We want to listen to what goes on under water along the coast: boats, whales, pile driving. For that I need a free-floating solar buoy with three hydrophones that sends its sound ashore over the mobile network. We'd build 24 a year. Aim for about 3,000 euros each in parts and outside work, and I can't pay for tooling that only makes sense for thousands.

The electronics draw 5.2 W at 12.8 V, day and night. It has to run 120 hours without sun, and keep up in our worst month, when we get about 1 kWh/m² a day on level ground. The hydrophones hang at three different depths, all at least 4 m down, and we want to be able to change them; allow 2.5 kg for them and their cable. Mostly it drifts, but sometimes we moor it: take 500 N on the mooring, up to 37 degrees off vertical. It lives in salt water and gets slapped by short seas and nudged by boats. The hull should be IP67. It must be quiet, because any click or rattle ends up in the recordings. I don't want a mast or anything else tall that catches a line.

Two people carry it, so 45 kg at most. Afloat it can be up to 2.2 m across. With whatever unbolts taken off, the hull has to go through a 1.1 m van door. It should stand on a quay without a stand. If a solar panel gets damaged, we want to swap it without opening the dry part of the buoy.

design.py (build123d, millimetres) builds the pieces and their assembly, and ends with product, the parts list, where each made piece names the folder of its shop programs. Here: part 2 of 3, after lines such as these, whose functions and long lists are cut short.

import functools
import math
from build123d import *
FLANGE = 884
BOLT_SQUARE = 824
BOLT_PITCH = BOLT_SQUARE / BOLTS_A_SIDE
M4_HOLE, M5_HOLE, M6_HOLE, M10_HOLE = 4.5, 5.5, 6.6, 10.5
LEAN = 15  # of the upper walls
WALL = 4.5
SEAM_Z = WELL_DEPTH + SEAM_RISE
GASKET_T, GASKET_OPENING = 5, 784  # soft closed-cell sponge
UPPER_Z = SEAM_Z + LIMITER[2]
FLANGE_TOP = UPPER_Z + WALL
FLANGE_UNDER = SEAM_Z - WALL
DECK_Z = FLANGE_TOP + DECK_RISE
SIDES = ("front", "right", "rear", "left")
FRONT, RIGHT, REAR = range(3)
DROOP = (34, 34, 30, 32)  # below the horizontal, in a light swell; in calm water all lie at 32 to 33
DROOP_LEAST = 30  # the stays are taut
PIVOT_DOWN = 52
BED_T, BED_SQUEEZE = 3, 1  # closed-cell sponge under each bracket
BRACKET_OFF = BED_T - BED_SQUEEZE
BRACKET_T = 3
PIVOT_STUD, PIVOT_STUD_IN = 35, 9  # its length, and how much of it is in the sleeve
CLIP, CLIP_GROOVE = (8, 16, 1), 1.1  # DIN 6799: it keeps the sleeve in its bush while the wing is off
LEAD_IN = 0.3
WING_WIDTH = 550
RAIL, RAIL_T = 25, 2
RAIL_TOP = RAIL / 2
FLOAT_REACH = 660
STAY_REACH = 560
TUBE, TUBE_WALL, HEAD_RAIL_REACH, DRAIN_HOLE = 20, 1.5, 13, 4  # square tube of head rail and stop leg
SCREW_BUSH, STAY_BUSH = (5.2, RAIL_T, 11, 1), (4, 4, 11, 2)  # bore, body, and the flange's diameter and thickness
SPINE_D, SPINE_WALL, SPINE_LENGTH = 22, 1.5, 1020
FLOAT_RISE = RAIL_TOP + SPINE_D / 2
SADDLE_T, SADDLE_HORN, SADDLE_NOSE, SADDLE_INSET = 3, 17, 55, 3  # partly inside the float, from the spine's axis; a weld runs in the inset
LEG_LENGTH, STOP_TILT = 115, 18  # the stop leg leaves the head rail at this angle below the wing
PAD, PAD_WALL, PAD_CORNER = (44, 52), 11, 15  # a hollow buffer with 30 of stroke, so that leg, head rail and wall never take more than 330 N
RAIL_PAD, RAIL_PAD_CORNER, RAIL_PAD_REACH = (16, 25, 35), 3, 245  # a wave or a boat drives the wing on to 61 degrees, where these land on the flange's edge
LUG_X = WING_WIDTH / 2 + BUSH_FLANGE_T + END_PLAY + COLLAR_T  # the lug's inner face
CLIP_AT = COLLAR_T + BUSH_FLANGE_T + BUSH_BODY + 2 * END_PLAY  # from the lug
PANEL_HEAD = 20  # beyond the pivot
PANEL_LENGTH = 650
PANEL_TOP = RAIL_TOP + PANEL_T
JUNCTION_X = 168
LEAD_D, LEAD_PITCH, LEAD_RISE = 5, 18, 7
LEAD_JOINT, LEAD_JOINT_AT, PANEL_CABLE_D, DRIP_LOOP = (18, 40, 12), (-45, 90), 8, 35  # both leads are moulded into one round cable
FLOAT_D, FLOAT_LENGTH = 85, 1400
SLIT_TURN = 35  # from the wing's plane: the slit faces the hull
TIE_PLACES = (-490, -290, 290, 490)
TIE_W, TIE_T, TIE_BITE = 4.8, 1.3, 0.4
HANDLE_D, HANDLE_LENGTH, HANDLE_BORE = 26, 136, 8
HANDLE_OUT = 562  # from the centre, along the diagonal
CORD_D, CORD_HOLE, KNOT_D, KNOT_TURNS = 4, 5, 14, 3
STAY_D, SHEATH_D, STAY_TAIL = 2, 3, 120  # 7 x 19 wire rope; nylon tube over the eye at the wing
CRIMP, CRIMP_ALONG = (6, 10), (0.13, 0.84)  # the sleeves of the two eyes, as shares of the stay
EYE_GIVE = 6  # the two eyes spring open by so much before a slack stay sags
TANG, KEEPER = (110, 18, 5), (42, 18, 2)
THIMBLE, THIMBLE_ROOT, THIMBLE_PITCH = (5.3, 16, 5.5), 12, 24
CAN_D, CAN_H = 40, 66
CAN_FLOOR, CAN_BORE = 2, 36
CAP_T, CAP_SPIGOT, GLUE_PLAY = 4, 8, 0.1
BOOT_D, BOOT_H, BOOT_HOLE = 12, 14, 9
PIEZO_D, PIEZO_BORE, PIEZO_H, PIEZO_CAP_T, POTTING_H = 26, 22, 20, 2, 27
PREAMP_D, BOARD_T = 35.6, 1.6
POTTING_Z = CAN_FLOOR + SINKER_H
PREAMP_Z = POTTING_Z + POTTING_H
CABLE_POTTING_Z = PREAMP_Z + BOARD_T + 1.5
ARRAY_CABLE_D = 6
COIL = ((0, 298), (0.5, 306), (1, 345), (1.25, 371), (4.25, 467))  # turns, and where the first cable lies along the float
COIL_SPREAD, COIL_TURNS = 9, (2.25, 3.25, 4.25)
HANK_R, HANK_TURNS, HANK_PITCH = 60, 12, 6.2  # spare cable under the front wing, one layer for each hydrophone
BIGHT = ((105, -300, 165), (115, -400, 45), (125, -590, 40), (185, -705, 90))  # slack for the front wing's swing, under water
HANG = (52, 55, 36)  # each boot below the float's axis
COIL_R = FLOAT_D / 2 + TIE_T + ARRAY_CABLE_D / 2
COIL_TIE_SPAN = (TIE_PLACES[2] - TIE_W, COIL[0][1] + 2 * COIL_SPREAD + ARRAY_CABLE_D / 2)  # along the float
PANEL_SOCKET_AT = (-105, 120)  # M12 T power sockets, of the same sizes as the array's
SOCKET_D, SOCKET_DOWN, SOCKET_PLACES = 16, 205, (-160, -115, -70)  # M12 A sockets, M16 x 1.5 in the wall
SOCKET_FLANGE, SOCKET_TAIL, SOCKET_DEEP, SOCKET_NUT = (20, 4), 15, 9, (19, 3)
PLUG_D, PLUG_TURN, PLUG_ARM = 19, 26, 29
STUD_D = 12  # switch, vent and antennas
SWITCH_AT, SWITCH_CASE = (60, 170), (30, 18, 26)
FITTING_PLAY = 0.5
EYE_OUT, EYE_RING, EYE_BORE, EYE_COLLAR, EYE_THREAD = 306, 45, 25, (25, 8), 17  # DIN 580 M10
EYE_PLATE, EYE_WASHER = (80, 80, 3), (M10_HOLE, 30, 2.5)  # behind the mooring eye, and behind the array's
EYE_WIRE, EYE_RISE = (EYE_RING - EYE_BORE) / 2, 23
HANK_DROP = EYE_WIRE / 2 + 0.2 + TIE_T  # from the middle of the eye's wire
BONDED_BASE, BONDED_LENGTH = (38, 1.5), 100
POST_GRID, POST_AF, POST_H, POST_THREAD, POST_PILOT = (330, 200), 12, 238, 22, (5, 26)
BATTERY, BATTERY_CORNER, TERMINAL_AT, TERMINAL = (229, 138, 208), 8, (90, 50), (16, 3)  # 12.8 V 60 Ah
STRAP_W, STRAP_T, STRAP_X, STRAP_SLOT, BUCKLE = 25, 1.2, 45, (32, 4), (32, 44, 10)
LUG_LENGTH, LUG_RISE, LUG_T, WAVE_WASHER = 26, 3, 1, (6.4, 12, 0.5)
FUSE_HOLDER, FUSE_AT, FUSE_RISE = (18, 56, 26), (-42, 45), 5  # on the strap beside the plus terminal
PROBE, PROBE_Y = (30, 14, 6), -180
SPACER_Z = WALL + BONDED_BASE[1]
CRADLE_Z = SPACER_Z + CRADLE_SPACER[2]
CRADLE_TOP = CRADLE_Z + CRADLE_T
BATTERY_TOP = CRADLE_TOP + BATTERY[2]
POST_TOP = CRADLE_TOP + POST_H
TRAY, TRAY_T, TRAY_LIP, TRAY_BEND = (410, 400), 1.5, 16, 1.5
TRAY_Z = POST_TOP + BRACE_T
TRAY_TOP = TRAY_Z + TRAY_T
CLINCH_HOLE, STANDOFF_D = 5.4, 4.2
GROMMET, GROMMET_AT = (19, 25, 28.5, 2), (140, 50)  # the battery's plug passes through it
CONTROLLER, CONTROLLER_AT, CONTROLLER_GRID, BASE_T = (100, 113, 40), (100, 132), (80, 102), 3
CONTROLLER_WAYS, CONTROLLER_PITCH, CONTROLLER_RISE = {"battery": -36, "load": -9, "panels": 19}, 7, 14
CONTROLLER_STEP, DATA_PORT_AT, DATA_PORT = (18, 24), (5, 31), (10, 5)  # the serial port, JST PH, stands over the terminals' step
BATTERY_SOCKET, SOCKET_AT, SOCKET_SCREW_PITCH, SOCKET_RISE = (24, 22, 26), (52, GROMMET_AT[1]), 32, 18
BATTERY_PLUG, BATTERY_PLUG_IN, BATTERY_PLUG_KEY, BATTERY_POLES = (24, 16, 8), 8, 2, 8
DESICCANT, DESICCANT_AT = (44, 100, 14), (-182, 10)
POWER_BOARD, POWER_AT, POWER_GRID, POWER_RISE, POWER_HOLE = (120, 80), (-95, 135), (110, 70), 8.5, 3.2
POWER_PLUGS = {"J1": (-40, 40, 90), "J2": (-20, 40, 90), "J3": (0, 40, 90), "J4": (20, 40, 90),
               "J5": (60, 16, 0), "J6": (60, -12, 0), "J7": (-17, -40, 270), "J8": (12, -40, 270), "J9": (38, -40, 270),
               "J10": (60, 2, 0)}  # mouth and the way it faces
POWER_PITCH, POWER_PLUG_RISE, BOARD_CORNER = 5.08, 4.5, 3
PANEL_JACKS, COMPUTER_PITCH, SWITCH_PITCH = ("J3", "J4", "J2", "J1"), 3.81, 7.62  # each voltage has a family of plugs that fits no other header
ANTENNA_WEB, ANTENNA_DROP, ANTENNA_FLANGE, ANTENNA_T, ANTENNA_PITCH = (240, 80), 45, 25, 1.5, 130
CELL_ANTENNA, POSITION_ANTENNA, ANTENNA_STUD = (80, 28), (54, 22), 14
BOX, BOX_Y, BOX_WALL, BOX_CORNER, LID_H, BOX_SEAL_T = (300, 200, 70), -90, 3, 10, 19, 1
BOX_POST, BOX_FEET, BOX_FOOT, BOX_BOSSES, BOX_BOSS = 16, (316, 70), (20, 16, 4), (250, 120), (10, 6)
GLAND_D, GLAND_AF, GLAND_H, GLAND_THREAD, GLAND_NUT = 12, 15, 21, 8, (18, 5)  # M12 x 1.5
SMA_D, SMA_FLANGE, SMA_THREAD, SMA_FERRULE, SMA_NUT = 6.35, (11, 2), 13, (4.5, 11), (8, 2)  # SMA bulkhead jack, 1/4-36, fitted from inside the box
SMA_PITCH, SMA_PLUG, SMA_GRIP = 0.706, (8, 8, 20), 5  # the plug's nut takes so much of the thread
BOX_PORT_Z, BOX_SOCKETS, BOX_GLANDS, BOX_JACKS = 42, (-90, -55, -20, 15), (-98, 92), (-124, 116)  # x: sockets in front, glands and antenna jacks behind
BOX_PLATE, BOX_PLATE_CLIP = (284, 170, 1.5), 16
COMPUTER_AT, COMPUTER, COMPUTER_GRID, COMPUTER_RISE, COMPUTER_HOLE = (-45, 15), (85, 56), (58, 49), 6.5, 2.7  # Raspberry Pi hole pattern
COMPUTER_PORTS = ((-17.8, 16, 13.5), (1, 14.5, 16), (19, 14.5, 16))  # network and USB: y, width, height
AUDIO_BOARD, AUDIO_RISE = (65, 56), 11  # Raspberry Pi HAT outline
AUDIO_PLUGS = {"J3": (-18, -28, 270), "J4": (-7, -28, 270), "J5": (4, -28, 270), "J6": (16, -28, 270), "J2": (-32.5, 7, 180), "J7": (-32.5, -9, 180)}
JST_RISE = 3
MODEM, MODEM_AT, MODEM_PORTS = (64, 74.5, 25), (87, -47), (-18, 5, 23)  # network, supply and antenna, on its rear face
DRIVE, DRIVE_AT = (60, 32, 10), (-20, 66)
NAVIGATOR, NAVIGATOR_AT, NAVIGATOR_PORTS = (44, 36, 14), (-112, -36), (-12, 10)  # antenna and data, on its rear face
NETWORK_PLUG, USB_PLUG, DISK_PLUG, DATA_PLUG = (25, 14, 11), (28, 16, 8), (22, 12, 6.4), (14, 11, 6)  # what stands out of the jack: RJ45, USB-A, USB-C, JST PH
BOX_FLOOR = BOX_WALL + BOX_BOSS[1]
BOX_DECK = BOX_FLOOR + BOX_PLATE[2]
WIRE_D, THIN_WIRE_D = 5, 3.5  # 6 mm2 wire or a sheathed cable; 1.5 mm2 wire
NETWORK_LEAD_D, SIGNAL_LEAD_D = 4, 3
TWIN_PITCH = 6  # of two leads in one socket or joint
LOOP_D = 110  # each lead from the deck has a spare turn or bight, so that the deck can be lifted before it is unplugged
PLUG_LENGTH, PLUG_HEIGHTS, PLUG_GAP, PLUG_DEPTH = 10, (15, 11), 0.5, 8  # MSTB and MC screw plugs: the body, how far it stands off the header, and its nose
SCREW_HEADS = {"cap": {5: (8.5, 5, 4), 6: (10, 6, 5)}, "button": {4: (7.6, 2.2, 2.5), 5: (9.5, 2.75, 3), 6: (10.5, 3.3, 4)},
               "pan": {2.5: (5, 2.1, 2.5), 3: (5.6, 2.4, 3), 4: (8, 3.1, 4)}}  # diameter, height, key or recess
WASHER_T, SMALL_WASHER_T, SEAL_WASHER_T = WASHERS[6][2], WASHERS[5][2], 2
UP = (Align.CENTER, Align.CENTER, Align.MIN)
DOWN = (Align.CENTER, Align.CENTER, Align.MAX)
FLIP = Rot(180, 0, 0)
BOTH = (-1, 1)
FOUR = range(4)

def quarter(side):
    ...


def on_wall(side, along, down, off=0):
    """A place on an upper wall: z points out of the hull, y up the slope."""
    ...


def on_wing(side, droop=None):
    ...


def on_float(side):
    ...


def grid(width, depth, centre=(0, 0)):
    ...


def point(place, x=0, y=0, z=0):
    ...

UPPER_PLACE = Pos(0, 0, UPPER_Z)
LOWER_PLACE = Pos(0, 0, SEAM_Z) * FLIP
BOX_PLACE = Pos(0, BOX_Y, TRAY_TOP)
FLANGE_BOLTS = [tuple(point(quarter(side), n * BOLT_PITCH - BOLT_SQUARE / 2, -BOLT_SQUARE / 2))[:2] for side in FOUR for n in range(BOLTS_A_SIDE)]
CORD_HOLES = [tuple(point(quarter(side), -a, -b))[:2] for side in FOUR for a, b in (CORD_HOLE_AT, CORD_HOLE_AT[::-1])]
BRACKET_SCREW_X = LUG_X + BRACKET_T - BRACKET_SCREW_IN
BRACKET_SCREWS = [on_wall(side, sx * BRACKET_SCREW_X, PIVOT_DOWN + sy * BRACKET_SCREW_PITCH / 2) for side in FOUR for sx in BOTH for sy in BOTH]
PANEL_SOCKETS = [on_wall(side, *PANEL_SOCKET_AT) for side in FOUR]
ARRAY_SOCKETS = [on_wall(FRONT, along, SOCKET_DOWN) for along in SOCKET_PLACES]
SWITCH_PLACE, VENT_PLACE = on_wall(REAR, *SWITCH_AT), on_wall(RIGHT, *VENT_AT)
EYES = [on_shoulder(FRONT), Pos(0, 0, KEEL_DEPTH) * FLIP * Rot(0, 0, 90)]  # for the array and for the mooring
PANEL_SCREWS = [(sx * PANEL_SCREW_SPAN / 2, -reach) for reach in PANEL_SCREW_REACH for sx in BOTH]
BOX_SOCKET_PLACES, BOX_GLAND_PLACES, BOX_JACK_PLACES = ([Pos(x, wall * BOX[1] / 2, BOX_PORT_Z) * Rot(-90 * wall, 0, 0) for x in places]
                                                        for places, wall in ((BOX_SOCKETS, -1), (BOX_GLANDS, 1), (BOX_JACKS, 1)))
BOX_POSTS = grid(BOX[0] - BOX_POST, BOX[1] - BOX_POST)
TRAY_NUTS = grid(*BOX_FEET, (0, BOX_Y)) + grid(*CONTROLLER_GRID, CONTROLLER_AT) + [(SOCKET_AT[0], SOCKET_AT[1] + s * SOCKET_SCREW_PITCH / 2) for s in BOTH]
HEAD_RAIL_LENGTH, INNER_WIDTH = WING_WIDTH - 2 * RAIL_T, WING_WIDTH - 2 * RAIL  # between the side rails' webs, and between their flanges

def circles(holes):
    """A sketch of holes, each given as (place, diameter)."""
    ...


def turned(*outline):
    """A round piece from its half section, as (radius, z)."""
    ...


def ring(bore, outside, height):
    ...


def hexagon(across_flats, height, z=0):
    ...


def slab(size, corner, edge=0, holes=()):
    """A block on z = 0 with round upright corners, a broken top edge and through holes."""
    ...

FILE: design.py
def make_bonded_stud():
    return turned((0, 0), (BONDED_BASE[0] / 2, 0), (BONDED_BASE[0] / 2, BONDED_BASE[1]), (3, BONDED_BASE[1]),
                  (3, BONDED_BASE[1] + BONDED_LENGTH - 0.6), (2.4, BONDED_BASE[1] + BONDED_LENGTH), (0, BONDED_BASE[1] + BONDED_LENGTH))


def make_controller():
    with BuildPart() as controller:
        add(slab((*CONTROLLER[:2], BASE_T), 5, holes=[(at, M4_HOLE) for at in grid(*CONTROLLER_GRID)]))
        add(slab((CONTROLLER[0], CONTROLLER_GRID[1] - 12, CONTROLLER[2]), 3, edge=2))
        with Locations((-CONTROLLER[0] / 2, 0, CONTROLLER_STEP[1])):  # the step over the terminals
            Box(2 * CONTROLLER_STEP[0], CONTROLLER[1], CONTROLLER[2], align=UP, mode=Mode.SUBTRACT)
        with Locations((CONTROLLER_STEP[0] - CONTROLLER[0] / 2, *DATA_PORT_AT)):
            Box(2 * DATA_PORT[1], *DATA_PORT, mode=Mode.SUBTRACT)
        with Locations(*[(-CONTROLLER[0] / 2, y + s * CONTROLLER_PITCH / 2, CONTROLLER_RISE) for y in CONTROLLER_WAYS.values() for s in BOTH]):
            Cylinder(WIRE_D / 2, 16, rotation=(0, 90, 0), mode=Mode.SUBTRACT)
    return controller.part


def make_fuse_holder():
    with BuildPart() as holder:
        add(slab(FUSE_HOLDER, 4, edge=2))
        with Locations(*[(0, s * FUSE_HOLDER[1] / 2, FUSE_RISE) for s in BOTH]):
            Cylinder(WIRE_D / 2, 2 * PLUG_DEPTH, rotation=(90, 0, 0), mode=Mode.SUBTRACT)
    return holder.part


def keyed_bar(length, play=0):
    """The battery plug's section along x from 0: two cut corners let it in one way only."""
    with BuildPart() as bar:
        Box(length, BATTERY_PLUG[1] + play, BATTERY_PLUG[2] + play, align=(Align.MIN, Align.CENTER, Align.CENTER))
        chamfer(bar.edges().filter_by(Axis.X).group_by(Axis.Y)[-1], BATTERY_PLUG_KEY)
    return bar.part


def make_battery_plug():
    with BuildPart() as plug:
        add(keyed_bar(BATTERY_PLUG[0]))
        with Locations(*[(BATTERY_PLUG[0], s * BATTERY_POLES / 2) for s in BOTH]):
            Cylinder(WIRE_D / 2, 2 * PLUG_DEPTH, rotation=(0, 90, 0), mode=Mode.SUBTRACT)
    return plug.part


def make_battery_socket():
    """Its mouth faces +x."""
    with BuildPart() as socket:
        add(slab(BATTERY_SOCKET, 2, edge=1))
        add(slab((12, SOCKET_SCREW_PITCH + 12, BASE_T), 5, holes=[((0, s * SOCKET_SCREW_PITCH / 2), M4_HOLE) for s in BOTH]))
        with Locations((BATTERY_SOCKET[0] / 2 - BATTERY_PLUG_IN, 0, SOCKET_RISE)):
            add(keyed_bar(BATTERY_PLUG_IN, GLUE_PLAY), mode=Mode.SUBTRACT)
        with Locations(*[(-BATTERY_SOCKET[0] / 2, s * BATTERY_POLES / 2, SOCKET_RISE) for s in BOTH]):
            Cylinder(WIRE_D / 2, 2 * PLUG_DEPTH, rotation=(0, 90, 0), mode=Mode.SUBTRACT)
    return socket.part


def box_rim(height, hole):
    """The dry box's wall with its four corner posts."""
    with BuildPart() as rim:
        with BuildSketch():
            RectangleRounded(*BOX[:2], BOX_CORNER)
            RectangleRounded(BOX[0] - 2 * BOX_WALL, BOX[1] - 2 * BOX_WALL, BOX_CORNER - BOX_WALL, mode=Mode.SUBTRACT)
            with Locations(*BOX_POSTS):
                Circle(BOX_POST / 2 - 1)
                if hole:
                    Circle(hole / 2, mode=Mode.SUBTRACT)
        extrude(amount=height)
    return rim.part


def make_dry_box():
    with BuildPart() as box:
        add(slab((*BOX[:2], BOX_WALL), BOX_CORNER))
        add(box_rim(BOX[2], 0))
        with Locations(*grid(*BOX_FEET)):
            add(slab(BOX_FOOT, 2, holes=[((0, 0), M4_HOLE)]))
        with Locations(*grid(*BOX_BOSSES)):
            Cylinder(BOX_BOSS[0] / 2, BOX_FLOOR, align=UP)
        with Locations(*[(*at, BOX_FLOOR) for at in grid(*BOX_BOSSES)], *[(*at, BOX[2]) for at in BOX_POSTS]):
            Cylinder(2, BOX_BOSS[1], align=DOWN, mode=Mode.SUBTRACT)  # M4 inserts
        for places, d in ((BOX_SOCKET_PLACES, SOCKET_D + FITTING_PLAY), (BOX_GLAND_PLACES, GLAND_D + FITTING_PLAY), (BOX_JACK_PLACES, M6_HOLE)):
            with Locations(*places):
                Cylinder(d / 2, 2 * BOX_WALL, mode=Mode.SUBTRACT)
    return box.part


def make_dry_box_seal():
    return box_rim(BOX_SEAL_T, M4_HOLE)


def make_dry_box_lid():
    with BuildPart() as lid:
        add(box_rim(LID_H, M4_HOLE))
        with Locations((0, 0, LID_H - BOX_WALL)):
            add(slab((*BOX[:2], BOX_WALL), BOX_CORNER, holes=[(at, M4_HOLE) for at in BOX_POSTS]))
    return lid.part


def make_computer():
    """From the middle of its hole pattern; the ports face +x."""
    edge = COMPUTER[0] - AUDIO_BOARD[0] / 2
    with BuildPart() as computer:
        with Locations((edge - COMPUTER[0] / 2, 0)):
            add(slab((*COMPUTER, BOARD_T), BOARD_CORNER))
        extrude(circles([(at, COMPUTER_HOLE) for at in grid(*COMPUTER_GRID)]), amount=BOARD_T, mode=Mode.SUBTRACT)
        for y, width, height in COMPUTER_PORTS:
            with Locations((edge - 8, y, BOARD_T)):
                Box(20, width, height, align=UP)
        with Locations((0, COMPUTER_GRID[1] / 2, BOARD_T)):  # the 40-pin header's body
            Box(50.8, 5, 2.4, align=UP)
        with Locations((-2, -4, BOARD_T)):  # processor with its heat sink
            Box(20, 20, 6, align=UP)
    return computer.part


def make_modem():
    return slab(MODEM, 2, edge=1)


def make_drive():
    return slab(DRIVE, 4, edge=1)


def make_navigator():
    return slab(NAVIGATOR, 3, edge=1)


def make_leak_probe():
    return slab(PROBE, 2)


def make_desiccant():
    return slab(DESICCANT, 8, edge=5)


def antenna(d, height):
    bore, stud = WIRE_D / 2 + 0.5, STUD_D / 2
    return turned((0, 0), (bore, 0), (bore, -ANTENNA_STUD), (stud, -ANTENNA_STUD), (stud, 0), (d / 2, 0), (d / 2 - 2, height - 5), (d / 2 - 8, height), (0, height))


def make_cellular_antenna():
    return antenna(*CELL_ANTENNA)


def make_position_antenna():
    return antenna(*POSITION_ANTENNA)


def make_gland():
    """Its sealing face lies on z = 0."""
    r, dome = GLAND_D / 2, GLAND_AF / 2 - 0.5
    with BuildPart() as gland:
        add(turned((0, -GLAND_THREAD), (r, -GLAND_THREAD), (r, 0), (dome, 0), (dome, GLAND_H - 4), (dome - 3, GLAND_H), (0, GLAND_H)))
        add(hexagon(GLAND_AF, 5))
        add(hexagon(GLAND_AF, 8, 7))
        Cylinder(WIRE_D / 2, 2 * GLAND_H, mode=Mode.SUBTRACT)
    return gland.part


def make_antenna_socket():
    """Its flange and O-ring bear on the wall's inside at z = 0; the thread points out, and the pigtail's ferrule in."""
    r, ferrule = SMA_D / 2, SMA_FERRULE[0] / 2
    with BuildPart() as socket:
        add(turned((0, -SMA_FERRULE[1]), (ferrule, -SMA_FERRULE[1]), (ferrule, 0), (r, 0), (r, SMA_THREAD - LEAD_IN), (r - LEAD_IN, SMA_THREAD), (0, SMA_THREAD)))
        add(hexagon(*SMA_FLANGE, -SMA_FLANGE[1]))
    return socket.part


def make_antenna_plug():
    """Its coupling nut begins at z = 0."""
    across_flats, nut, length = SMA_PLUG
    with BuildPart() as plug:
        add(hexagon(across_flats, nut))
        Cylinder(WIRE_D / 2 + 0.5, length, align=UP)
        Cylinder(SMA_D / 2, SMA_GRIP, align=UP, mode=Mode.SUBTRACT)
        with Locations((0, 0, length)):
            Cylinder(WIRE_D / 2, PLUG_DEPTH, align=DOWN, mode=Mode.SUBTRACT)
    return plug.part


def make_lead_plug(size, lead):
    """The grip of a moulded plug, along x from the jack's face."""
    with BuildPart() as plug:
        Box(*size, align=(Align.MIN, Align.CENTER, Align.CENTER))
        fillet(plug.edges().filter_by(Axis.X), size[2] / 4)
        with Locations((size[0], 0)):
            Cylinder(lead / 2, 2 * PLUG_DEPTH, rotation=(0, 90, 0), mode=Mode.SUBTRACT)
    return plug.part


def make_socket():
    r, flange = SOCKET_D / 2, SOCKET_FLANGE[0] / 2
    floor = SOCKET_FLANGE[1] - SOCKET_DEEP
    return turned((0, -SOCKET_TAIL), (r, -SOCKET_TAIL), (r, 0), (flange, 0), (flange, SOCKET_FLANGE[1]), (6, SOCKET_FLANGE[1]), (6, floor), (0, floor))


def make_angled_plug(cable):
    """An M12 plug: its thread points to -z from z = 0; its cable leaves toward -y."""
    r, turn = PLUG_D / 2, PLUG_TURN - SOCKET_DEEP
    with BuildPart() as plug:
        add(turned((0, 1 - SOCKET_DEEP), (6, 1 - SOCKET_DEEP), (6, 0), (r + 0.5, 0), (r + 0.5, 6), (r, 6), (r, turn + r - 2), (r - 2, turn + r), (0, turn + r)))
        with Locations(Pos(0, -PLUG_ARM, turn) * Rot(90, 0, 0)):
            Cylinder(r - 2, PLUG_ARM, align=DOWN)
            Cylinder(cable / 2, PLUG_DEPTH, align=DOWN, mode=Mode.SUBTRACT)
    return plug.part


def make_board_plug(pitch, height, poles=2):
    """What stands out of the header's mouth, along x."""
    floor = -POWER_PLUG_RISE - BOARD_T
    with BuildPart() as plug:
        with Locations((PLUG_LENGTH / 2, 0, floor)):
            Box(PLUG_LENGTH, poles * pitch + 1, height, align=UP)
        with Locations((PLUG_LENGTH / 2, 0)), GridLocations(0, pitch, 1, poles):
            Cylinder(THIN_WIRE_D / 2, PLUG_LENGTH, rotation=(0, 90, 0), mode=Mode.SUBTRACT)
            with Locations((0, 0, floor + height)):  # over the clamp screws
                Cylinder(THIN_WIRE_D / 2, 2, align=DOWN, mode=Mode.SUBTRACT)
    return plug.part


def make_switch():
    """The case bears on the wall's inside at z = 0; bush and lever point outward."""
    with BuildPart() as switch:
        Box(*SWITCH_CASE, align=DOWN)
        add(turned((0, 0), (STUD_D / 2, 0), (STUD_D / 2, 12), (2, 12), (2.5, 26), (0, 27)))
    return switch.part


def make_switch_boot():
    with BuildPart() as boot:
        add(hexagon(17, 5))
        add(turned((0, 0), (8, 0), (8, 9), (4, 16), (4, 24), (0, 26)))
        add(turned((0, 0), (STUD_D / 2, 0), (STUD_D / 2, 9), (3, 12), (3, 24), (0, 24)), mode=Mode.SUBTRACT)
    return boot.part


def make_vent():
    with BuildPart() as vent:
        add(hexagon(17, 4))
        add(turned((0, 0), (3, 0), (3, -12), (STUD_D / 2, -12), (STUD_D / 2, 0), (8, 0), (8, 6), (6, 7.5), (0, 7.5)))
    return vent.part


def make_eye_bolt():
    with BuildPart() as eye:
        add(turned((0, -EYE_THREAD), (4, -EYE_THREAD), (5, 1 - EYE_THREAD), (5, 0), (EYE_COLLAR[0] / 2, 0), (EYE_COLLAR[0] / 2, 3.6), (2.8, EYE_COLLAR[1]), (0, EYE_COLLAR[1])))
        with Locations(Pos(0, 0, EYE_RISE) * Rot(90, 0, 0)):
            Torus((EYE_RING - EYE_WIRE) / 2, EYE_WIRE / 2)
    return eye.part


def make_knot():
    """A stopper knot: three turns of cord round the standing part."""
    with BuildPart() as knot:
        with BuildSketch(Plane.XZ):
            with Locations(*[(KNOT_D / 2 - CORD_D * 0.6, CORD_D * (0.6 + 0.9 * n)) for n in range(KNOT_TURNS)]):
                Circle(CORD_D * 0.6)
        revolve(axis=Axis.Z)
    return knot.part


def make_grommet():
    bore, neck, outside, lip = GROMMET
    with BuildPart() as grommet:
        with Locations((0, 0, -lip), (0, 0, TRAY_T)):
            Cylinder(outside / 2, lip, align=UP)
        fillet(grommet.edges().filter_by(GeomType.CIRCLE), 0.4 * lip)
        Cylinder(neck / 2, TRAY_T, align=UP)
        Cylinder(bore / 2, 4 * lip, mode=Mode.SUBTRACT)
    return grommet.part


# Standard fasteners

def make_screw(kind, d, length):
    head, height, key = SCREW_HEADS[kind][d]
    r, tip = head / 2, 0.1 * d
    crown = ((r, 0.9 * height), (0.9 * r, height)) if kind == "cap" else ((r, 0.25 * height), (0.82 * r, 0.65 * height), (0.52 * r, height))
    with BuildPart() as screw:
        add(turned((0, -length), (d / 2 - tip, -length), (d / 2, tip - length), (d / 2, 0), (r, 0), *crown, (0, height)))
        if kind == "pan":
            with Locations((0, 0, height)):
                Box(key, key / 5, height, mode=Mode.SUBTRACT)
                Box(key / 5, key, height, mode=Mode.SUBTRACT)
        else:
            add(hexagon(key, height, 0.45 * height), mode=Mode.SUBTRACT)
    return screw.part


def make_hexagon_bolt(d, length, across_flats, height):
    with BuildPart() as bolt:
        add(turned((0, -length), (0.4 * d, -length), (d / 2, 0.1 * d - length), (d / 2, 0), (0, 0)))
        add(hexagon(across_flats, height))
    return bolt.part


def make_nut(d, across_flats, height, collar=0):
    with BuildPart() as nut:
        add(hexagon(across_flats, height))
        if collar:
            Cylinder(0.47 * across_flats, collar, align=UP)
        Cylinder(d / 2, 2 * max(height, collar), mode=Mode.SUBTRACT)
    return nut.part


def make_set_screw(d, length, key):
    with BuildPart() as screw:
        add(turned((0, -length), (0.4 * d, -length), (d / 2, 0.1 * d - length), (d / 2, 0), (0, 0)))
        add(hexagon(key, key, -key), mode=Mode.SUBTRACT)
    return screw.part


def make_clip():
    """Its gap faces +x."""
    groove, outside, thickness = CLIP
    with BuildPart() as clip:
        add(ring(groove, outside, thickness))
        Box(outside, 0.85 * groove, thickness, align=(Align.MIN, Align.CENTER, Align.MIN), mode=Mode.SUBTRACT)
    return clip.part


def make_clinch_nut():
    return turned((2, -0.9), (CLINCH_HOLE / 2, -0.9), (CLINCH_HOLE / 2, 0), (3.95, 0), (3.95, 2), (2, 2))


def make_stacking_spacer():
    with BuildPart() as spacer:
        add(hexagon(5, AUDIO_RISE))
        Cylinder(1.25, 6, align=DOWN)
        with Locations((0, 0, AUDIO_RISE)):
            Cylinder(1.25, 7, align=DOWN, mode=Mode.SUBTRACT)
    return spacer.part


# Cable ways

def way(d, finish, *corners):
    """A cable along straight runs between corners, each (body, point), which are rounded to five diameters where there is room."""
    points = [Vector(p) for _, p in corners]
    runs = [b - a for a, b in zip(points, points[1:])]
    wanted = [0, *(5 * d * math.tan(math.radians(a.get_angle(b)) / 2) for a, b in zip(runs, runs[1:])), 0]
    room = [min(1, 0.97 * run.length / (a + b)) if a + b else 1 for run, a, b in zip(runs, wanted, wanted[1:])]
    through = [[corners[0][0], points[0], runs[0].normalized()]]
    for n in range(1, len(points) - 1):
        cut, before, after = wanted[n] * min(room[n - 1], room[n]), runs[n - 1].normalized(), runs[n].normalized()
        through += [[corners[n][0], points[n] - before * cut, before], [corners[n][0], points[n] + after * cut, after]]
    through.append([corners[-1][0], points[-1], runs[-1].normalized()])
    return {"d": d, "finish": finish, "through": through}


def via(body, place, *points):
    return [(body, point(place, *p)) for p in points]


def hull(*points):
    return [("hull", Vector(p)) for p in points]


def board_plug(board, plugs, name, rise):
    """The mouth of a board's connector, with x pointing out of it."""
    x, y, facing = plugs[name]
    return board * Pos(x, y, BOARD_T + rise) * Rot(0, 0, facing)


POWER_PLACE = Pos(*POWER_AT, TRAY_TOP + POWER_RISE)
COMPUTER_PLACE = BOX_PLACE * Pos(*COMPUTER_AT, BOX_DECK + COMPUTER_RISE)
AUDIO_PLACE = COMPUTER_PLACE * Pos(0, 0, BOARD_T + AUDIO_RISE)
ANTENNA_BRACKET_PLACE = Pos(0, 0, DECK_Z - WALL - ANTENNA_DROP)
ANTENNAS = [ANTENNA_BRACKET_PLACE * Pos(s * ANTENNA_PITCH / 2, 0, ANTENNA_T) for s in BOTH]  # position, cellular
LUGS = [Pos(s * TERMINAL_AT[0], TERMINAL_AT[1], BATTERY_TOP + TERMINAL[1]) * Rot(0, 0, turn) for s, turn in zip(BOTH, (90, 0))]  # plus, minus
FUSE_PLACE = Pos(*FUSE_AT, BATTERY_TOP + STRAP_T)
BATTERY_PLUG_PLACE = Pos(SOCKET_AT[0] + BATTERY_SOCKET[0] / 2 - BATTERY_PLUG_IN, SOCKET_AT[1], TRAY_TOP + SOCKET_RISE)
BOX_SOCKET_FACES, BOX_GLAND_FACES, BOX_JACK_FACES = ([BOX_PLACE * at for at in places] for places in (BOX_SOCKET_PLACES, BOX_GLAND_PLACES, BOX_JACK_PLACES))
BOX_PLUGS = [at * Rot(0, 0, 180) for at in BOX_SOCKET_FACES[:3]] + BOX_SOCKET_FACES[3:]  # the array's leads come from above, the probe's from below
ANTENNA_PLUGS = [at * Pos(0, 0, SMA_THREAD - SMA_GRIP - BOX_WALL) for at in BOX_JACK_FACES]
COMPUTER_JACKS = [COMPUTER_PLACE * Pos(COMPUTER[0] - AUDIO_BOARD[0] / 2 + 2, y, BOARD_T + height / 2) for y, _, height in COMPUTER_PORTS]
MODEM_JACKS = [BOX_PLACE * Pos(MODEM_AT[0] + x, MODEM_AT[1] + MODEM[1] / 2, BOX_DECK + MODEM[2] / 2) * Rot(0, 0, 90) for x in MODEM_PORTS]
NAVIGATOR_JACKS = [BOX_PLACE * Pos(NAVIGATOR_AT[0] + x, NAVIGATOR_AT[1] + NAVIGATOR[1] / 2, BOX_DECK + NAVIGATOR[2] / 2) * Rot(0, 0, 90) for x in NAVIGATOR_PORTS]
DRIVE_JACK = BOX_PLACE * Pos(DRIVE_AT[0] + DRIVE[0] / 2, DRIVE_AT[1], BOX_DECK + DRIVE[2] / 2)
DATA_JACKS = [Pos(*CONTROLLER_AT, TRAY_TOP) * Pos(CONTROLLER_STEP[0] - CONTROLLER[0] / 2, *DATA_PORT_AT) * Rot(0, 0, 180), board_plug(POWER_PLACE, POWER_PLUGS, "J10", JST_RISE)]
LEAD_JOINTS = [on_wall(side, *LEAD_JOINT_AT, LEAD_JOINT[2] / 2 + 1) for side in FOUR]
HANDLES = [quarter(side) * Rot(0, 0, -45) * Pos(0, -HANDLE_OUT, FLANGE_TOP) for side in FOUR]
TANGS = [quarter(side) * Pos(0, -BOLT_SQUARE / 2, FLANGE_UNDER) * FLIP for side in FOUR]
EYE_TIP = EYES[0] * Pos(0, 0, EYE_RISE + (EYE_RING - EYE_WIRE) / 2)
HANK_MIDDLE = EYE_TIP.position - Vector(0, 0, HANK_DROP + 1.5 * HANK_PITCH + HANK_R)
HYDROPHONES = ("hydrophone 1", "hydrophone 2", "hydrophone 3")


def power_plug(name, pole=0):
    return board_plug(POWER_PLACE, POWER_PLUGS, name, POWER_PLUG_RISE) * Pos(0, pole * (SWITCH_PITCH if name == "J9" else POWER_PITCH) / 2)


def audio_plug(name):
    return board_plug(AUDIO_PLACE, AUDIO_PLUGS, name, JST_RISE)


def controller_terminal(name, pole):
    y = CONTROLLER_AT[1] + CONTROLLER_WAYS[name] + pole * CONTROLLER_PITCH / 2
    return Pos(CONTROLLER_AT[0] - CONTROLLER[0] / 2, y, TRAY_TOP + CONTROLLER_RISE) * Rot(0, 0, 180)


def out_of(mouth, straight):
    return via("hull", mouth, (0, 0, 0), (straight, 0, 0))


def into(mouth, straight):
    return out_of(mouth, straight)[::-1]


def through_gland(gland, outside, inside):
    return via("hull", BOX_GLAND_FACES[gland], (0, 0, GLAND_H + outside), (0, 0, -GLAND_THREAD - inside))


def spare_turn(mouth, shift, start=20):
    """A lead leaves along -z, takes one turn on the side of +y, and goes on beside itself."""
    r, corners = LOOP_D / 2, 12
    angles = [2 * math.pi * (n + 0.5) / corners for n in range(corners)]
    turn = [(shift * n / (corners - 1), r - r * math.cos(a) / math.cos(angles[0]), -start - r - r * math.sin(a) / math.cos(angles[0])) for n, a in enumerate(angles)]
    return via("hull", mouth, (0, 0, 0), *turn, (shift, 0, -start - LOOP_D))


def plug_entry(place):
    """Where a cable leaves an angled plug, along x."""
    return place * Pos(0, -PLUG_ARM, SOCKET_FLANGE[1] + PLUG_TURN - SOCKET_DEEP) * Rot(0, 0, -90)


def panel_lead(side, pole):
    """Over the wing's top edge, and down behind it to the joint."""
    x, lane = JUNCTION_X + pole * LEAD_PITCH / 2, pole * TWIN_PITCH / 2
    return way(LEAD_D, "black rubber",
               *via(SIDES[side], on_wing(side), (x, 4, PANEL_TOP + LEAD_RISE), (x, 28 + 1.5 * lane, PANEL_TOP + LEAD_RISE)),
               *via("hull", on_wall(side, 0, 0), (110, -2 + lane, 11), (48, -32 + lane, 7), (LEAD_JOINT_AT[0] - lane, -40 + lane, 7)),
               *via("hull", LEAD_JOINTS[side], (-lane, LEAD_JOINT[1] / 2 - PLUG_DEPTH, 0)))


def panel_cable(side):
    """From the joint, through a drip loop, up into its plug."""
    drop = PANEL_SOCKET_AT[1] + PLUG_ARM + DRIP_LOOP - LEAD_JOINT_AT[1]
    return way(PANEL_CABLE_D, "black rubber", *via("hull", LEAD_JOINTS[side], (0, PLUG_DEPTH - LEAD_JOINT[1] / 2, 0), (0, -drop, 0)), *into(plug_entry(PANEL_SOCKETS[side]), DRIP_LOOP))

def deck_wire(tail, jack, pole, reach):
    """From a fitting in an upper wall: it levels out, takes its spare turn, crosses over the tray and drops to the power board."""
    turn = spare_turn(tail * Pos(0, 0, -12) * Rot(LEAN, 0, 0), pole * TWIN_PITCH)[:-1]
    plug = power_plug(jack, pole)
    drop = point(plug, reach)
    return way(THIN_WIRE_D, "red plastic" if pole > 0 or jack == "J9" else "black plastic",
               *hull(tail.position), *turn, *hull((drop.X, drop.Y, turn[-1][1].Z + pole * THIN_WIRE_D), drop, point(plug, -PLUG_DEPTH)))


def thimble_place(side, hand):
    return TANGS[side] * Pos(hand * THIMBLE_PITCH / 2, 0, TANG[2])


def stay_span(side, hand, droop=None):
    """From the thimble to the rail."""
    return point(thimble_place(side, hand), z=THIMBLE[2] / 2), point(on_wing(side, droop), hand * (WING_WIDTH / 2 - RAIL_T), -STAY_REACH, -RAIL_TOP / 2)


def on_stay(side, hand, share):
    """A place on a stay, which is taut at the least droop and sags at any other; z runs toward the wing and x lies level."""
    (start, end), (_, risen) = (stay_span(side, hand, droop) for droop in (DROOP[side], DROOP_LEAST))
    span = end - start
    sag = Vector(0, 0, math.sqrt(6 * span.length * max((risen - start).length - span.length - EYE_GIVE, 0)))  # four times that of its middle
    heading = span - sag * (1 - 2 * share)
    return Location(Plane(start + span * share - sag * share * (1 - share), x_dir=heading.cross(Vector(0, 0, hand)), z_dir=heading))


def stay(side, hand):
    """Wire rope with a crimped eye at each end, and the tube on the eye that goes through the rail's bush and round its lower edge."""
    wing, steel, lay, r = SIDES[side], "stainless steel", STAY_D / 2, (THIMBLE_ROOT + STAY_D) / 2
    near, far = (on_stay(side, hand, share) for share in CRIMP_ALONG)
    start, end = stay_span(side, hand)
    thimble = Location(Plane(start, x_dir=near.x_axis.direction, z_dir=Vector(end.X - start.X, end.Y - start.Y, 0)))
    inner, outer, under = hand * (WING_WIDTH / 2 - 12), hand * (WING_WIDTH / 2 + 10), -RAIL_TOP - 7
    span = way(STAY_D, steel, *via("hull", near, (lay, 0, CRIMP[1]), (lay, 0, -4)), *via("hull", thimble, (r, 0, 2 * r), (r, 0, -r), (-r, 0, -r), (-r, 0, 2 * r)),
               *via("hull", near, (-lay, 0, -4), (-lay, 0, CRIMP[1] + 8)), ("hull", on_stay(side, hand, 0.35).position), (wing, on_stay(side, hand, 0.65).position),
               *via(wing, far, (-lay, 0, -8), (-lay, 0, CRIMP[1])))
    eye = way(STAY_D, steel, *via(wing, far, (-lay, 0, CRIMP[1]), (-lay, 0, CRIMP[1] + 8)),
              *via(wing, on_wing(side), (inner, -STAY_REACH, 0), (outer, -STAY_REACH, 0), (outer, 12 - STAY_REACH, under), (inner, 30 - STAY_REACH, under)),
              *via(wing, far, (lay, 0, CRIMP[1] + 8), (lay, 0, CRIMP[1])))
    tail = way(STAY_D, steel, *via(wing, far, (lay, 0, CRIMP[1]), (lay, 0, -10), (8, 0, -STAY_TAIL / 2)), (wing, point(far, 20, 0, -STAY_TAIL) - Vector(0, 0, 15)))
    return [{**span, "through": span["through"][:-1] + eye["through"] + tail["through"][1:]}, {**eye, "d": SHEATH_D, "finish": "light grey plastic"}]


def handle_cord(side):
    """Through the handle; each end crosses before it, goes under the flange and comes up to its knot on the lower shell."""
    ends = []
    for hand, out, hole in zip(BOTH, (32, 41), CORD_HOLES[2 * side:2 * side + 2][::-1]):
        turn, lie = hand * (HANDLE_LENGTH / 2 + (28 if hand > 0 else 16)), CORD_D / 2 + 0.5
        ends.append(via("hull", HANDLES[side], (turn, 0, HANDLE_D / 2), (turn, -out, lie), (-hand * (84 - out), -out, lie), (-hand * 58, -12, -28))
                    + hull((*hole, FLANGE_TOP - 28), (*hole, SEAM_Z + KNOT_D + CORD_D)))
    left, right = (way(CORD_D, "black fabric", *via(f"handle {side + 1}", HANDLES[side], (hand * HANDLE_LENGTH / 4, 0, HANDLE_D / 2)), *end) for hand, end in zip(BOTH, ends))
    return {**right, "through": [[body, at, -heading] for body, at, heading in left["through"][::-1]] + right["through"]}


def on_coil(strand, turns):
    """A place on the turns round the front float, counted from its top, outward."""
    (t0, x0), (t1, x1) = next((pair for pair in zip(COIL, COIL[1:]) if turns <= pair[1][0]), COIL[-2:])
    x, angle = x0 + (x1 - x0) * (turns - t0) / (t1 - t0) + strand * COIL_SPREAD, 2 * math.pi * turns
    return on_float(FRONT).position + Vector(x, -COIL_R * math.sin(angle), COIL_R * math.cos(angle))


def hydrophone_place(strand):
    return Pos(on_coil(strand, COIL_TURNS[strand])) * Pos(0, 0, -HANG[strand] - BOOT_H - CAP_T - CAN_H)


def hank_radius(strand):
    return HANK_R + (strand - 1) * HANK_PITCH


def on_hank(strand, turns):
    """A place on a layer of the hank, counted from the top of its front end, and the way that the cable runs there."""
    r, angle = hank_radius(strand), 2 * math.pi * turns
    return (HANK_MIDDLE + Vector(r * math.sin(angle), (turns - HANK_TURNS / 2) * HANK_PITCH, r * math.cos(angle)),
            Vector(math.cos(angle), HANK_PITCH / (2 * math.pi * r), -math.sin(angle)).normalized())


def pay_out(strand):
    """The hank, and all whole turns on the float."""
    return round(2 * math.pi * (HANK_TURNS * hank_radius(strand) + int(COIL_TURNS[strand]) * COIL_R), -2)


def array_cable(strand):
    """From its plug over the flange to the hank on the array eye, in a slack bight under the front wing, through the coil tie and round the float."""
    x, edge, beside, top = SOCKET_PLACES[strand], -FLANGE / 2 - 12, Pos(1.5 * (strand - 1) * (ARRAY_CABLE_D + 0.5), 0), on_coil(strand, 0)
    first, last = (on_hank(strand, turns)[0] for turns in (0, HANK_TURNS))
    cable = way(ARRAY_CABLE_D, "black rubber", *out_of(plug_entry(ARRAY_SOCKETS[strand]), 28),
                *hull((x, edge, FLANGE_TOP + 14), (x, edge, FLANGE_UNDER - 32), first - Vector(60, 10, 0), first))
    cable["through"] += [["hull", *on_hank(strand, n / 6)] for n in range(1, 6 * HANK_TURNS)]
    cable["through"] += way(ARRAY_CABLE_D, "black rubber", *hull(last, last + Vector(50, 8, 0)), *via("hull", beside, *BIGHT[:2]), *via("front", beside, *BIGHT[2:]),
                            *via("front", Pos(top), (-30, 150, -32), (0, 60, 0), (0, 0, 0)))["through"]
    for turns in (n / 8 for n in range(1, round(COIL_TURNS[strand] * 8) + 1)):
        cable["through"].append(["front", on_coil(strand, turns), (on_coil(strand, turns + 0.05) - on_coil(strand, turns - 0.05)).normalized()])
    cable["through"] += [[HYDROPHONES[strand], point(hydrophone_place(strand), z=z), (0, 0, -1)] for z in (CAN_H + CAP_T + BOOT_H, PREAMP_Z + BOARD_T)]
    return cable


def battery_wiring():
    """The plus lead is fused on the battery; both leads come up through the grommet to their plug, whose socket is wired to the controller."""
    plus, minus = (point(lug, LUG_LENGTH, 0, LUG_RISE) for lug in LUGS)
    fuse, turn = FUSE_PLACE * Pos(0, 0, FUSE_RISE), 5 * WIRE_D
    fused, live = (point(fuse, 0, s * FUSE_HOLDER[1] / 2) for s in BOTH)
    cables = [way(WIRE_D, "red plastic", *hull(plus, (plus.X, live.Y + turn, plus.Z), live + Vector(0, turn, 0), live))]
    for pole, colour, start in ((1, "red plastic", (fused, fused - Vector(0, turn, 0), (GROMMET_AT[0], fused.Y - turn, fused.Z))), (-1, "black plastic", (minus,))):
        lane = BATTERY_PLUG_PLACE * Pos(0, -pole * BATTERY_POLES / 2)
        _, y, z = lane.position
        cables.append(way(WIRE_D, colour, *hull(*start, (GROMMET_AT[0], y, fused.Z), (GROMMET_AT[0], y, z), point(lane, BATTERY_PLUG[0] - PLUG_DEPTH))))
        tail, terminal = point(lane, BATTERY_PLUG_IN - BATTERY_SOCKET[0]), controller_terminal("battery", pole).position
        x = tail.X - turn - pole * BATTERY_POLES / 2
        cables.append(way(WIRE_D, colour, *hull(tail, (x, y, z), (x, terminal.Y, terminal.Z), terminal)))
    return cables


def box_wiring():
    """The leads that are shut in the dry box; all but the first three end at a socket in its wall."""
    computer, modem = (jack * Pos(NETWORK_PLUG[0], 0) for jack in (COMPUTER_JACKS[0], MODEM_JACKS[0]))
    rise, fall = out_of(computer, 16), into(modem, 36)
    cables = [way(NETWORK_LEAD_D, "blue plastic", *rise, *hull(*[(p.X, p.Y, TRAY_TOP + BOX[2]) for p in (rise[1][1], fall[0][1])]), *fall),
              way(SIGNAL_LEAD_D, "black plastic", *out_of(COMPUTER_JACKS[2] * Pos(USB_PLUG[0], 0), 16), *into(DRIVE_JACK * Pos(DISK_PLUG[0], 0), 22)),
              way(SIGNAL_LEAD_D, "grey plastic", *out_of(NAVIGATOR_JACKS[1], 8), *into(audio_plug("J7"), 24))]
    for sockets, tail, jacks in ((BOX_SOCKET_FACES, SOCKET_TAIL, [audio_plug(name) for name in ("J3", "J4", "J5", "J6")]), (BOX_JACK_FACES, BOX_WALL + SMA_FERRULE[1], (NAVIGATOR_JACKS[0], MODEM_JACKS[2]))):
        cables += [way(SIGNAL_LEAD_D, "black plastic", *via("hull", socket, (0, 0, -tail), (0, 0, -tail - 15)), *into(jack, 15)) for socket, jack in zip(sockets, jacks)]
    return cables


def inner_wiring():
    black, grey = "black plastic", "grey plastic"
    cables = [deck_wire(socket * Pos(pole * TWIN_PITCH / 2, 0, -SOCKET_TAIL), jack, pole, 35) for socket, jack in zip(PANEL_SOCKETS, PANEL_JACKS) for pole in BOTH]
    cables += [deck_wire(SWITCH_PLACE * Pos(pole * 8, 0, -WALL - SWITCH_CASE[2]), "J9", pole, 28) for pole in BOTH]
    for name, jack in (("panels", "J5"), ("load", "J6")):
        cables += [way(THIN_WIRE_D, colour, *via("hull", power_plug(jack, pole), (-PLUG_DEPTH / 2, 0, 0), (25, 0, 0)), *into(controller_terminal(name, pole), 25))
                   for pole, colour in ((1, "red plastic"), (-1, black))]
    port, header = (jack * Pos(DATA_PLUG[0], 0) for jack in DATA_JACKS)
    cables.append(way(SIGNAL_LEAD_D, black, *out_of(port, 20), *into(header, 20)))
    five_volts, twelve_volts = through_gland(0, 14, 14), through_gland(1, 26, 20)
    for jack, straight, onward in (("J7", 24, [*five_volts, *into(audio_plug("J2"), 20)]),
                                   ("J8", 48, [*hull((-30, 50, twelve_volts[0][1].Z)), *twelve_volts, *into(MODEM_JACKS[1], 20)])):
        cables.append(way(WIRE_D, grey, *via("hull", power_plug(jack), (PLUG_GAP + PLUG_LENGTH, 0, 0), (straight, 0, 0)), *onward))
    for stud, plug in zip(ANTENNAS, ANTENNA_PLUGS):
        under, behind = point(stud, z=-ANTENNA_STUD - 30), point(plug, z=SMA_PLUG[2] + 25)
        bight = [(under.X, 2 * LOOP_D, under.Z), (behind.X, 2 * LOOP_D, under.Z), (behind.X, behind.Y, under.Z - 30)]
        cables.append(way(WIRE_D, black, *hull(stud.position, under, *bight, behind, point(plug, z=SMA_PLUG[2]))))
    for socket, plug in zip(ARRAY_SOCKETS, BOX_PLUGS):
        start, end = via("hull", socket, (0, 0, -SOCKET_TAIL), (0, 0, -SOCKET_TAIL - 55)), into(plug_entry(plug), LOOP_D + 2)
        cables.append(way(ARRAY_CABLE_D, black, *start, *hull(Vector(start[1][1].X, start[1][1].Y + 20, end[0][1].Z)), *end))
    probe = Vector(BOX_SOCKETS[3], PROBE_Y, WALL + PROBE[2])
    cables.append(way(WIRE_D, "yellow plastic", *hull(probe, probe + Vector(0, 0, LOOP_D)), *into(plug_entry(BOX_PLUGS[3]), 70)))
    return cables


# Where each copy stands

def shifted(places, z, turn=Location()):
    return [at * Pos(0, 0, z) * turn for at in places]


def on_wings(*places):
    return [on_wing(side) * at for side in FOUR for at in places]


def rail_place(x, y, along):
    return Location(Plane((x, y, RAIL_TOP), x_dir=along, z_dir=(0, 0, -1)))


BOLT_TOPS = [Pos(*at, FLANGE_TOP) for at in FLANGE_BOLTS]
TANG_BOLTS = [at for at in FLANGE_BOLTS if min(map(abs, at)) < BOLT_PITCH]  # their nuts bear on a tang, with no washer
BRACKET_SEATS = [on_wall(side, 0, PIVOT_DOWN) * Rot(0, 0, turn) * Pos(LUG_X + BRACKET_T, 0) for side in FOUR for turn in (180, 0)]
PIVOTS = on_wings(*[Rot(0, 90 * hand, 0) for hand in BOTH])  # z runs outward along the hinge
HEAD_RAIL_Y = -HEAD_RAIL_REACH - TUBE / 2
UNDER_RAIL = RAIL_TOP - RAIL_T
STOP_LEG = Pos(0, -HEAD_RAIL_REACH - TUBE, UNDER_RAIL - TUBE / 2) * Rot(STOP_TILT, 0, 0) * Pos(0, -LEG_LENGTH)  # on its wing
UNDER_LINER = UNDER_RAIL - SCREW_BUSH[3]
THIMBLES = [thimble_place(side, hand) for side in FOUR for hand in BOTH]
HEAD_SCREWS = on_wings(*[Pos(*at) for at in PANEL_SCREWS[:2]])
FOOT_SCREWS = on_wings(*[Pos(*at) for at in PANEL_SCREWS[2:]])
CANS = [hydrophone_place(strand) for strand in range(3)]
POSTS = [Pos(*at) for at in grid(*POST_GRID)]
COMPUTER_POSTS = [COMPUTER_PLACE * Pos(*at) for at in grid(*COMPUTER_GRID)]
POWER_POSTS = [POWER_PLACE * Pos(*at) for at in grid(*POWER_GRID)]

PLACES = {
    "Upper shell": [UPPER_PLACE],
    "Lower shell": [LOWER_PLACE],
    "Gasket": [Pos(0, 0, (SEAM_Z + UPPER_Z - GASKET_T) / 2)],
    "Gasket limiter": [Pos(*at, SEAM_Z) for at in FLANGE_BOLTS],
    "Flange bolt": shifted(BOLT_TOPS, WASHER_T),
    "Flange washer": BOLT_TOPS + [Pos(*at, FLANGE_UNDER) * FLIP for at in FLANGE_BOLTS if at not in TANG_BOLTS],
    "Flange nut": [Pos(*at, FLANGE_UNDER - (TANG[2] if at in TANG_BOLTS else WASHER_T)) * FLIP for at in FLANGE_BOLTS],
    "Stay tang": TANGS,
    "Stay thimble": THIMBLES,
    "Stay keeper": shifted(TANGS, TANG[2] + THIMBLE[2]),
    "Stay screw": shifted(THIMBLES, THIMBLE[2] + KEEPER[2]),
    "Handle": [at * Pos(0, 0, HANDLE_D / 2) * Rot(-20, 0, 0) * Rot(0, 90, 0) for at in HANDLES],
    "Cord knot": [Pos(*at, SEAM_Z) for at in CORD_HOLES] + [at * Pos(HANDLE_LENGTH / 2, 0, HANDLE_D / 2) * Rot(0, 90, 0) for at in HANDLES],
    "Bracket seal": shifted(BRACKET_SEATS, -BED_SQUEEZE / 2),
    "Bracket spacer": shifted(BRACKET_SCREWS, -WALL),
    "Hinge bracket": shifted(BRACKET_SEATS, BRACKET_OFF),
    "Backing plate": [on_wall(side, hand * BRACKET_SCREW_X, PIVOT_DOWN, -WALL) * FLIP for side in FOUR for hand in BOTH],
    "Sealing washer": shifted(BRACKET_SCREWS, BRACKET_OFF + BRACKET_T),
    "Bracket screw": shifted(BRACKET_SCREWS, BRACKET_OFF + BRACKET_T + SEAL_WASHER_T),
    "Pivot sleeve": shifted(PIVOTS, LUG_X, FLIP),
    "Pivot clip": shifted(PIVOTS, LUG_X - CLIP_AT, FLIP),
    "Pivot washer": shifted(PIVOTS, LUG_X + BRACKET_T),
    "Pivot bolt": shifted(PIVOTS, LUG_X - PIVOT_STUD_IN + PIVOT_STUD),
    "Pivot nut": shifted(PIVOTS, LUG_X + BRACKET_T + WASHER_T),
    "Hull crimp": [on_stay(side, hand, CRIMP_ALONG[0]) for side in FOUR for hand in BOTH],
    "Gland": BOX_GLAND_FACES,
    "Gland nut": shifted(BOX_GLAND_FACES, -BOX_WALL, FLIP),
    "Antenna socket": shifted(BOX_JACK_FACES, -BOX_WALL),
    "Antenna nut": BOX_JACK_FACES,
    "Antenna plug": ANTENNA_PLUGS,
    "Array socket": ARRAY_SOCKETS + BOX_SOCKET_FACES[:3],
    "Probe socket": BOX_SOCKET_FACES[3:],
    "Panel socket": PANEL_SOCKETS,
    "Socket nut": shifted(ARRAY_SOCKETS + PANEL_SOCKETS, -WALL, FLIP) + shifted(BOX_SOCKET_FACES, -BOX_WALL, FLIP),
    "Array plug": shifted(ARRAY_SOCKETS + BOX_PLUGS[:3], SOCKET_FLANGE[1]),
    "Probe plug": shifted(BOX_PLUGS[3:], SOCKET_FLANGE[1]),
    "Panel plug": shifted(PANEL_SOCKETS, SOCKET_FLANGE[1]),
    "Lead joint": LEAD_JOINTS,
    "Array tie": [Pos(EYE_TIP.position) * Rot(0, 90, 0)],
    "Coil tie": [Pos(on_float(FRONT).position) * Pos(sum(COIL_TIE_SPAN) / 2, 0, FLOAT_D / 2 - TIE_BITE) * Rot(0, 0, 90) * Rot(0, -90, 0)],
    "Main switch": shifted([SWITCH_PLACE], -WALL),
    "Switch boot": [SWITCH_PLACE],
    "Vent": [VENT_PLACE],
    "Thin nut": shifted([VENT_PLACE], -WALL, FLIP) + shifted(ANTENNAS, -ANTENNA_T, FLIP),
    "Antenna bracket": [ANTENNA_BRACKET_PLACE],
    "Position antenna": ANTENNAS[:1],
    "Cellular antenna": ANTENNAS[1:],
    "Eye bolt": EYES,
    "Eye washer": shifted(EYES[:1], -WALL, FLIP),
    "Eye plate": shifted(EYES[1:], -WALL, FLIP),
    "Eye nut": [at * Pos(0, 0, -WALL - backing[2]) * FLIP for at, backing in zip(EYES, (EYE_WASHER, EYE_PLATE))],
    "Bonded stud": shifted(POSTS, WALL),
    "Leak probe": [Pos(BOX_SOCKETS[3], PROBE_Y, WALL)],
    "Cradle spacer": shifted(POSTS, SPACER_Z),
    "Cradle": [Pos(0, 0, CRADLE_Z)],
    "Post": shifted(POSTS, CRADLE_TOP, Rot(0, 0, 90)),
    "Battery": [Pos(0, 0, CRADLE_TOP)],
    "Battery strap": [Pos(s * STRAP_X, 0, CRADLE_Z) for s in BOTH],
    "Battery lug": LUGS,
    "Terminal washer": shifted(LUGS, LUG_T),
    "Terminal screw": shifted(LUGS, LUG_T + WAVE_WASHER[2]),
    "Terminal cover": shifted(LUGS[:1], -TERMINAL[1]),
    "Reserve foam": [Pos(s * POST_GRID[0] / 2, 0, SPACER_Z) for s in BOTH],
    "Tray brace": [Rot(0, 0, turn) * Pos(POST_GRID[0] / 2, 0, POST_TOP) for turn in (0, 180)],
    "Tray": [Pos(0, 0, TRAY_Z)],
    "Tray screw": shifted(POSTS, TRAY_TOP),
    "Clinch nut": [Pos(*at, TRAY_Z) * FLIP for at in TRAY_NUTS],
    "Unit screw": [Pos(*at, TRAY_TOP + (BOX_FOOT[2] if n < 4 else BASE_T)) for n, at in enumerate(TRAY_NUTS)],
    "Grommet": [Pos(*GROMMET_AT, TRAY_Z)],
    "Board standoff": shifted(POWER_POSTS, -POWER_RISE - TRAY_T),
    "Power board": [POWER_PLACE],
    "Board screw": shifted(POWER_POSTS, BOARD_T),
    "Board plug": [power_plug(name) * Pos(PLUG_GAP, 0) for name in PANEL_JACKS],
    "Computer plug": [power_plug("J7") * Pos(PLUG_GAP, 0)],
    "Modem plug": [power_plug("J8") * Pos(PLUG_GAP, 0)],
    "Switch plug": [power_plug("J9") * Pos(PLUG_GAP, 0)],
    "Charge controller": [Pos(*CONTROLLER_AT, TRAY_TOP)],
    "Data plug": DATA_JACKS,
    "Fuse holder": [FUSE_PLACE],
    "Battery socket": [Pos(*SOCKET_AT, TRAY_TOP)],
    "Battery plug": [BATTERY_PLUG_PLACE],
    "Desiccant": [Pos(*DESICCANT_AT, TRAY_TOP)],
    "Dry box": [BOX_PLACE],
    "Dry box seal": shifted([BOX_PLACE], BOX[2]),
    "Dry box lid": shifted([BOX_PLACE], BOX[2] + BOX_SEAL_T),
    "Lid screw": [BOX_PLACE * Pos(*at, BOX[2] + BOX_SEAL_T + LID_H) for at in BOX_POSTS],
    "Box plate": shifted([BOX_PLACE], BOX_FLOOR),
    "Plate screw": [BOX_PLACE * Pos(*at, BOX_DECK) for at in grid(*BOX_BOSSES)],
    "Computer standoff": shifted(COMPUTER_POSTS, -COMPUTER_RISE - BOX_PLATE[2]),
    "Computer": [COMPUTER_PLACE],
    "Stacking spacer": shifted(COMPUTER_POSTS, BOARD_T),
    "Audio board": [AUDIO_PLACE],
    "Audio screw": shifted(COMPUTER_POSTS, 2 * BOARD_T + AUDIO_RISE),
    "Modem": [BOX_PLACE * Pos(*MODEM_AT, BOX_DECK)],
    "Data store": [BOX_PLACE * Pos(*DRIVE_AT, BOX_DECK)],
    "Navigation module": [BOX_PLACE * Pos(*NAVIGATOR_AT, BOX_DECK)],
    "Network plug": [COMPUTER_JACKS[0], MODEM_JACKS[0]],
    "USB plug": COMPUTER_JACKS[2:],
    "Disk plug": [DRIVE_JACK],
}
WING_PLACES = {
    "Right rail": on_wings(rail_place(WING_WIDTH / 2, 0, (0, -1, 0))),
    "Left rail": on_wings(rail_place(-WING_WIDTH / 2, 0, (0, 1, 0))),
    "Head rail": on_wings(Pos(0, HEAD_RAIL_Y, UNDER_RAIL - TUBE / 2)),
    "Foot rail": on_wings(rail_place(0, PANEL_HEAD - PANEL_LENGTH, (-1, 0, 0))),
    "Stop leg": on_wings(STOP_LEG),
    "Spine saddle": on_wings(*[Location(Plane((hand * (WING_WIDTH + SADDLE_T) / 2 - SADDLE_T / 2, -FLOAT_REACH, FLOAT_RISE), x_dir=(0, 1, 0), z_dir=(1, 0, 0))) for hand in BOTH]),
    "Spine": [on_float(side) * Rot(0, 90, 0) * Pos(0, 0, -SPINE_LENGTH / 2) for side in FOUR],
    "Spine plug": [on_float(side) * Rot(0, 90 * hand, 0) * Pos(0, 0, SPINE_LENGTH / 2) for side in FOUR for hand in BOTH],
    "Pivot bush": shifted(PIVOTS, WING_WIDTH / 2),
    "Stay bush": on_wings(*[Pos(hand * WING_WIDTH / 2, -STAY_REACH) * Rot(0, 90 * hand, 0) for hand in BOTH]),
    "Screw bush": on_wings(*[Pos(*at, UNDER_RAIL) * FLIP for at in PANEL_SCREWS]),
    "Stop pad": on_wings(STOP_LEG * Pos(0, PAD[0] / 2, -(TUBE + PAD[1]) / 2)),
    "Rail pad": on_wings(*[Pos(hand * (HEAD_RAIL_LENGTH - RAIL_PAD[0]) / 2, -RAIL_PAD_REACH, UNDER_RAIL - RAIL_PAD[2] / 2) for hand in BOTH]),
    "Panel tape": on_wings(Pos(0, HEAD_RAIL_Y, UNDER_RAIL)),
    "Panel laminate": on_wings(Pos(0, 0, RAIL_TOP)),
    "Cell string": on_wings(Pos(0, 0, PANEL_TOP)),
    "Junction box": on_wings(Pos(JUNCTION_X, 0, PANEL_TOP)),
    "Head screw": shifted(HEAD_SCREWS, UNDER_LINER, FLIP),
    "Head washer": shifted(HEAD_SCREWS, PANEL_TOP),
    "Head nut": shifted(HEAD_SCREWS, PANEL_TOP + SMALL_WASHER_T),
    "Foot screw": shifted(FOOT_SCREWS, PANEL_TOP + SMALL_WASHER_T),
    "Foot washer": shifted(FOOT_SCREWS, PANEL_TOP),
    "Foot nut": shifted(FOOT_SCREWS, UNDER_LINER, FLIP),
    "Float": [on_float(side) for side in FOUR],
    "Tie": [on_float(side) * Pos(x, 0) * Rot(-SLIT_TURN, 0, 0) * Rot(0, 90, 0) for side in FOUR for x in TIE_PLACES],
    "Wing crimp": [on_stay(side, hand, CRIMP_ALONG[1]) for side in FOUR for hand in BOTH],
}
HYDROPHONE_PLACES = {
    "Hydrophone can": CANS,
    "Sinker": shifted(CANS, CAN_FLOOR),
    "Piezo cap": [can * Pos(0, 0, POTTING_Z + z) for can in CANS for z in (0, PIEZO_CAP_T + PIEZO_H)],
    "Piezo tube": shifted(CANS, POTTING_Z + PIEZO_CAP_T),
    "Potting": shifted(CANS, POTTING_Z),
    "Preamplifier": shifted(CANS, PREAMP_Z),
    "Cable potting": shifted(CANS, CABLE_POTTING_Z),
    "Hydrophone cap": shifted(CANS, CAN_H),
    "Cable boot": shifted(CANS, CAN_H + CAP_T),
}
PLACES |= WING_PLACES | HYDROPHONE_PLACES


def placed(piece, shape):
    return [at * shape for at in PLACES[piece]]


def share(piece, n, shares=4):
    """The numbers of a piece's copies that belong to the nth wing or hydrophone."""
    each = len(PLACES[piece]) // shares
    return range(n * each + 1, (n + 1) * each + 1)


def put(piece, travel, numbers=None, side=(0, 0, 1)):
    """Steps that bring copies in from a side given in their own coordinates; those that come the same way go in together."""
    steps = {}
    for n in numbers or range(1, len(PLACES[piece]) + 1):
        at = PLACES[piece][n - 1]
        steps.setdefault(tuple(round(c, 5) + 0 for c in point(at, *side) - at.position), []).append(f"{piece}-{n}")
    return [{"put": names, "from": list(direction), "travel": travel} for direction, names in steps.items()]


def in_place(piece, how, numbers=None):
    return [{"put": [f"{piece}-{n}" for n in numbers or range(1, len(PLACES[piece]) + 1)], "in_place": how}]
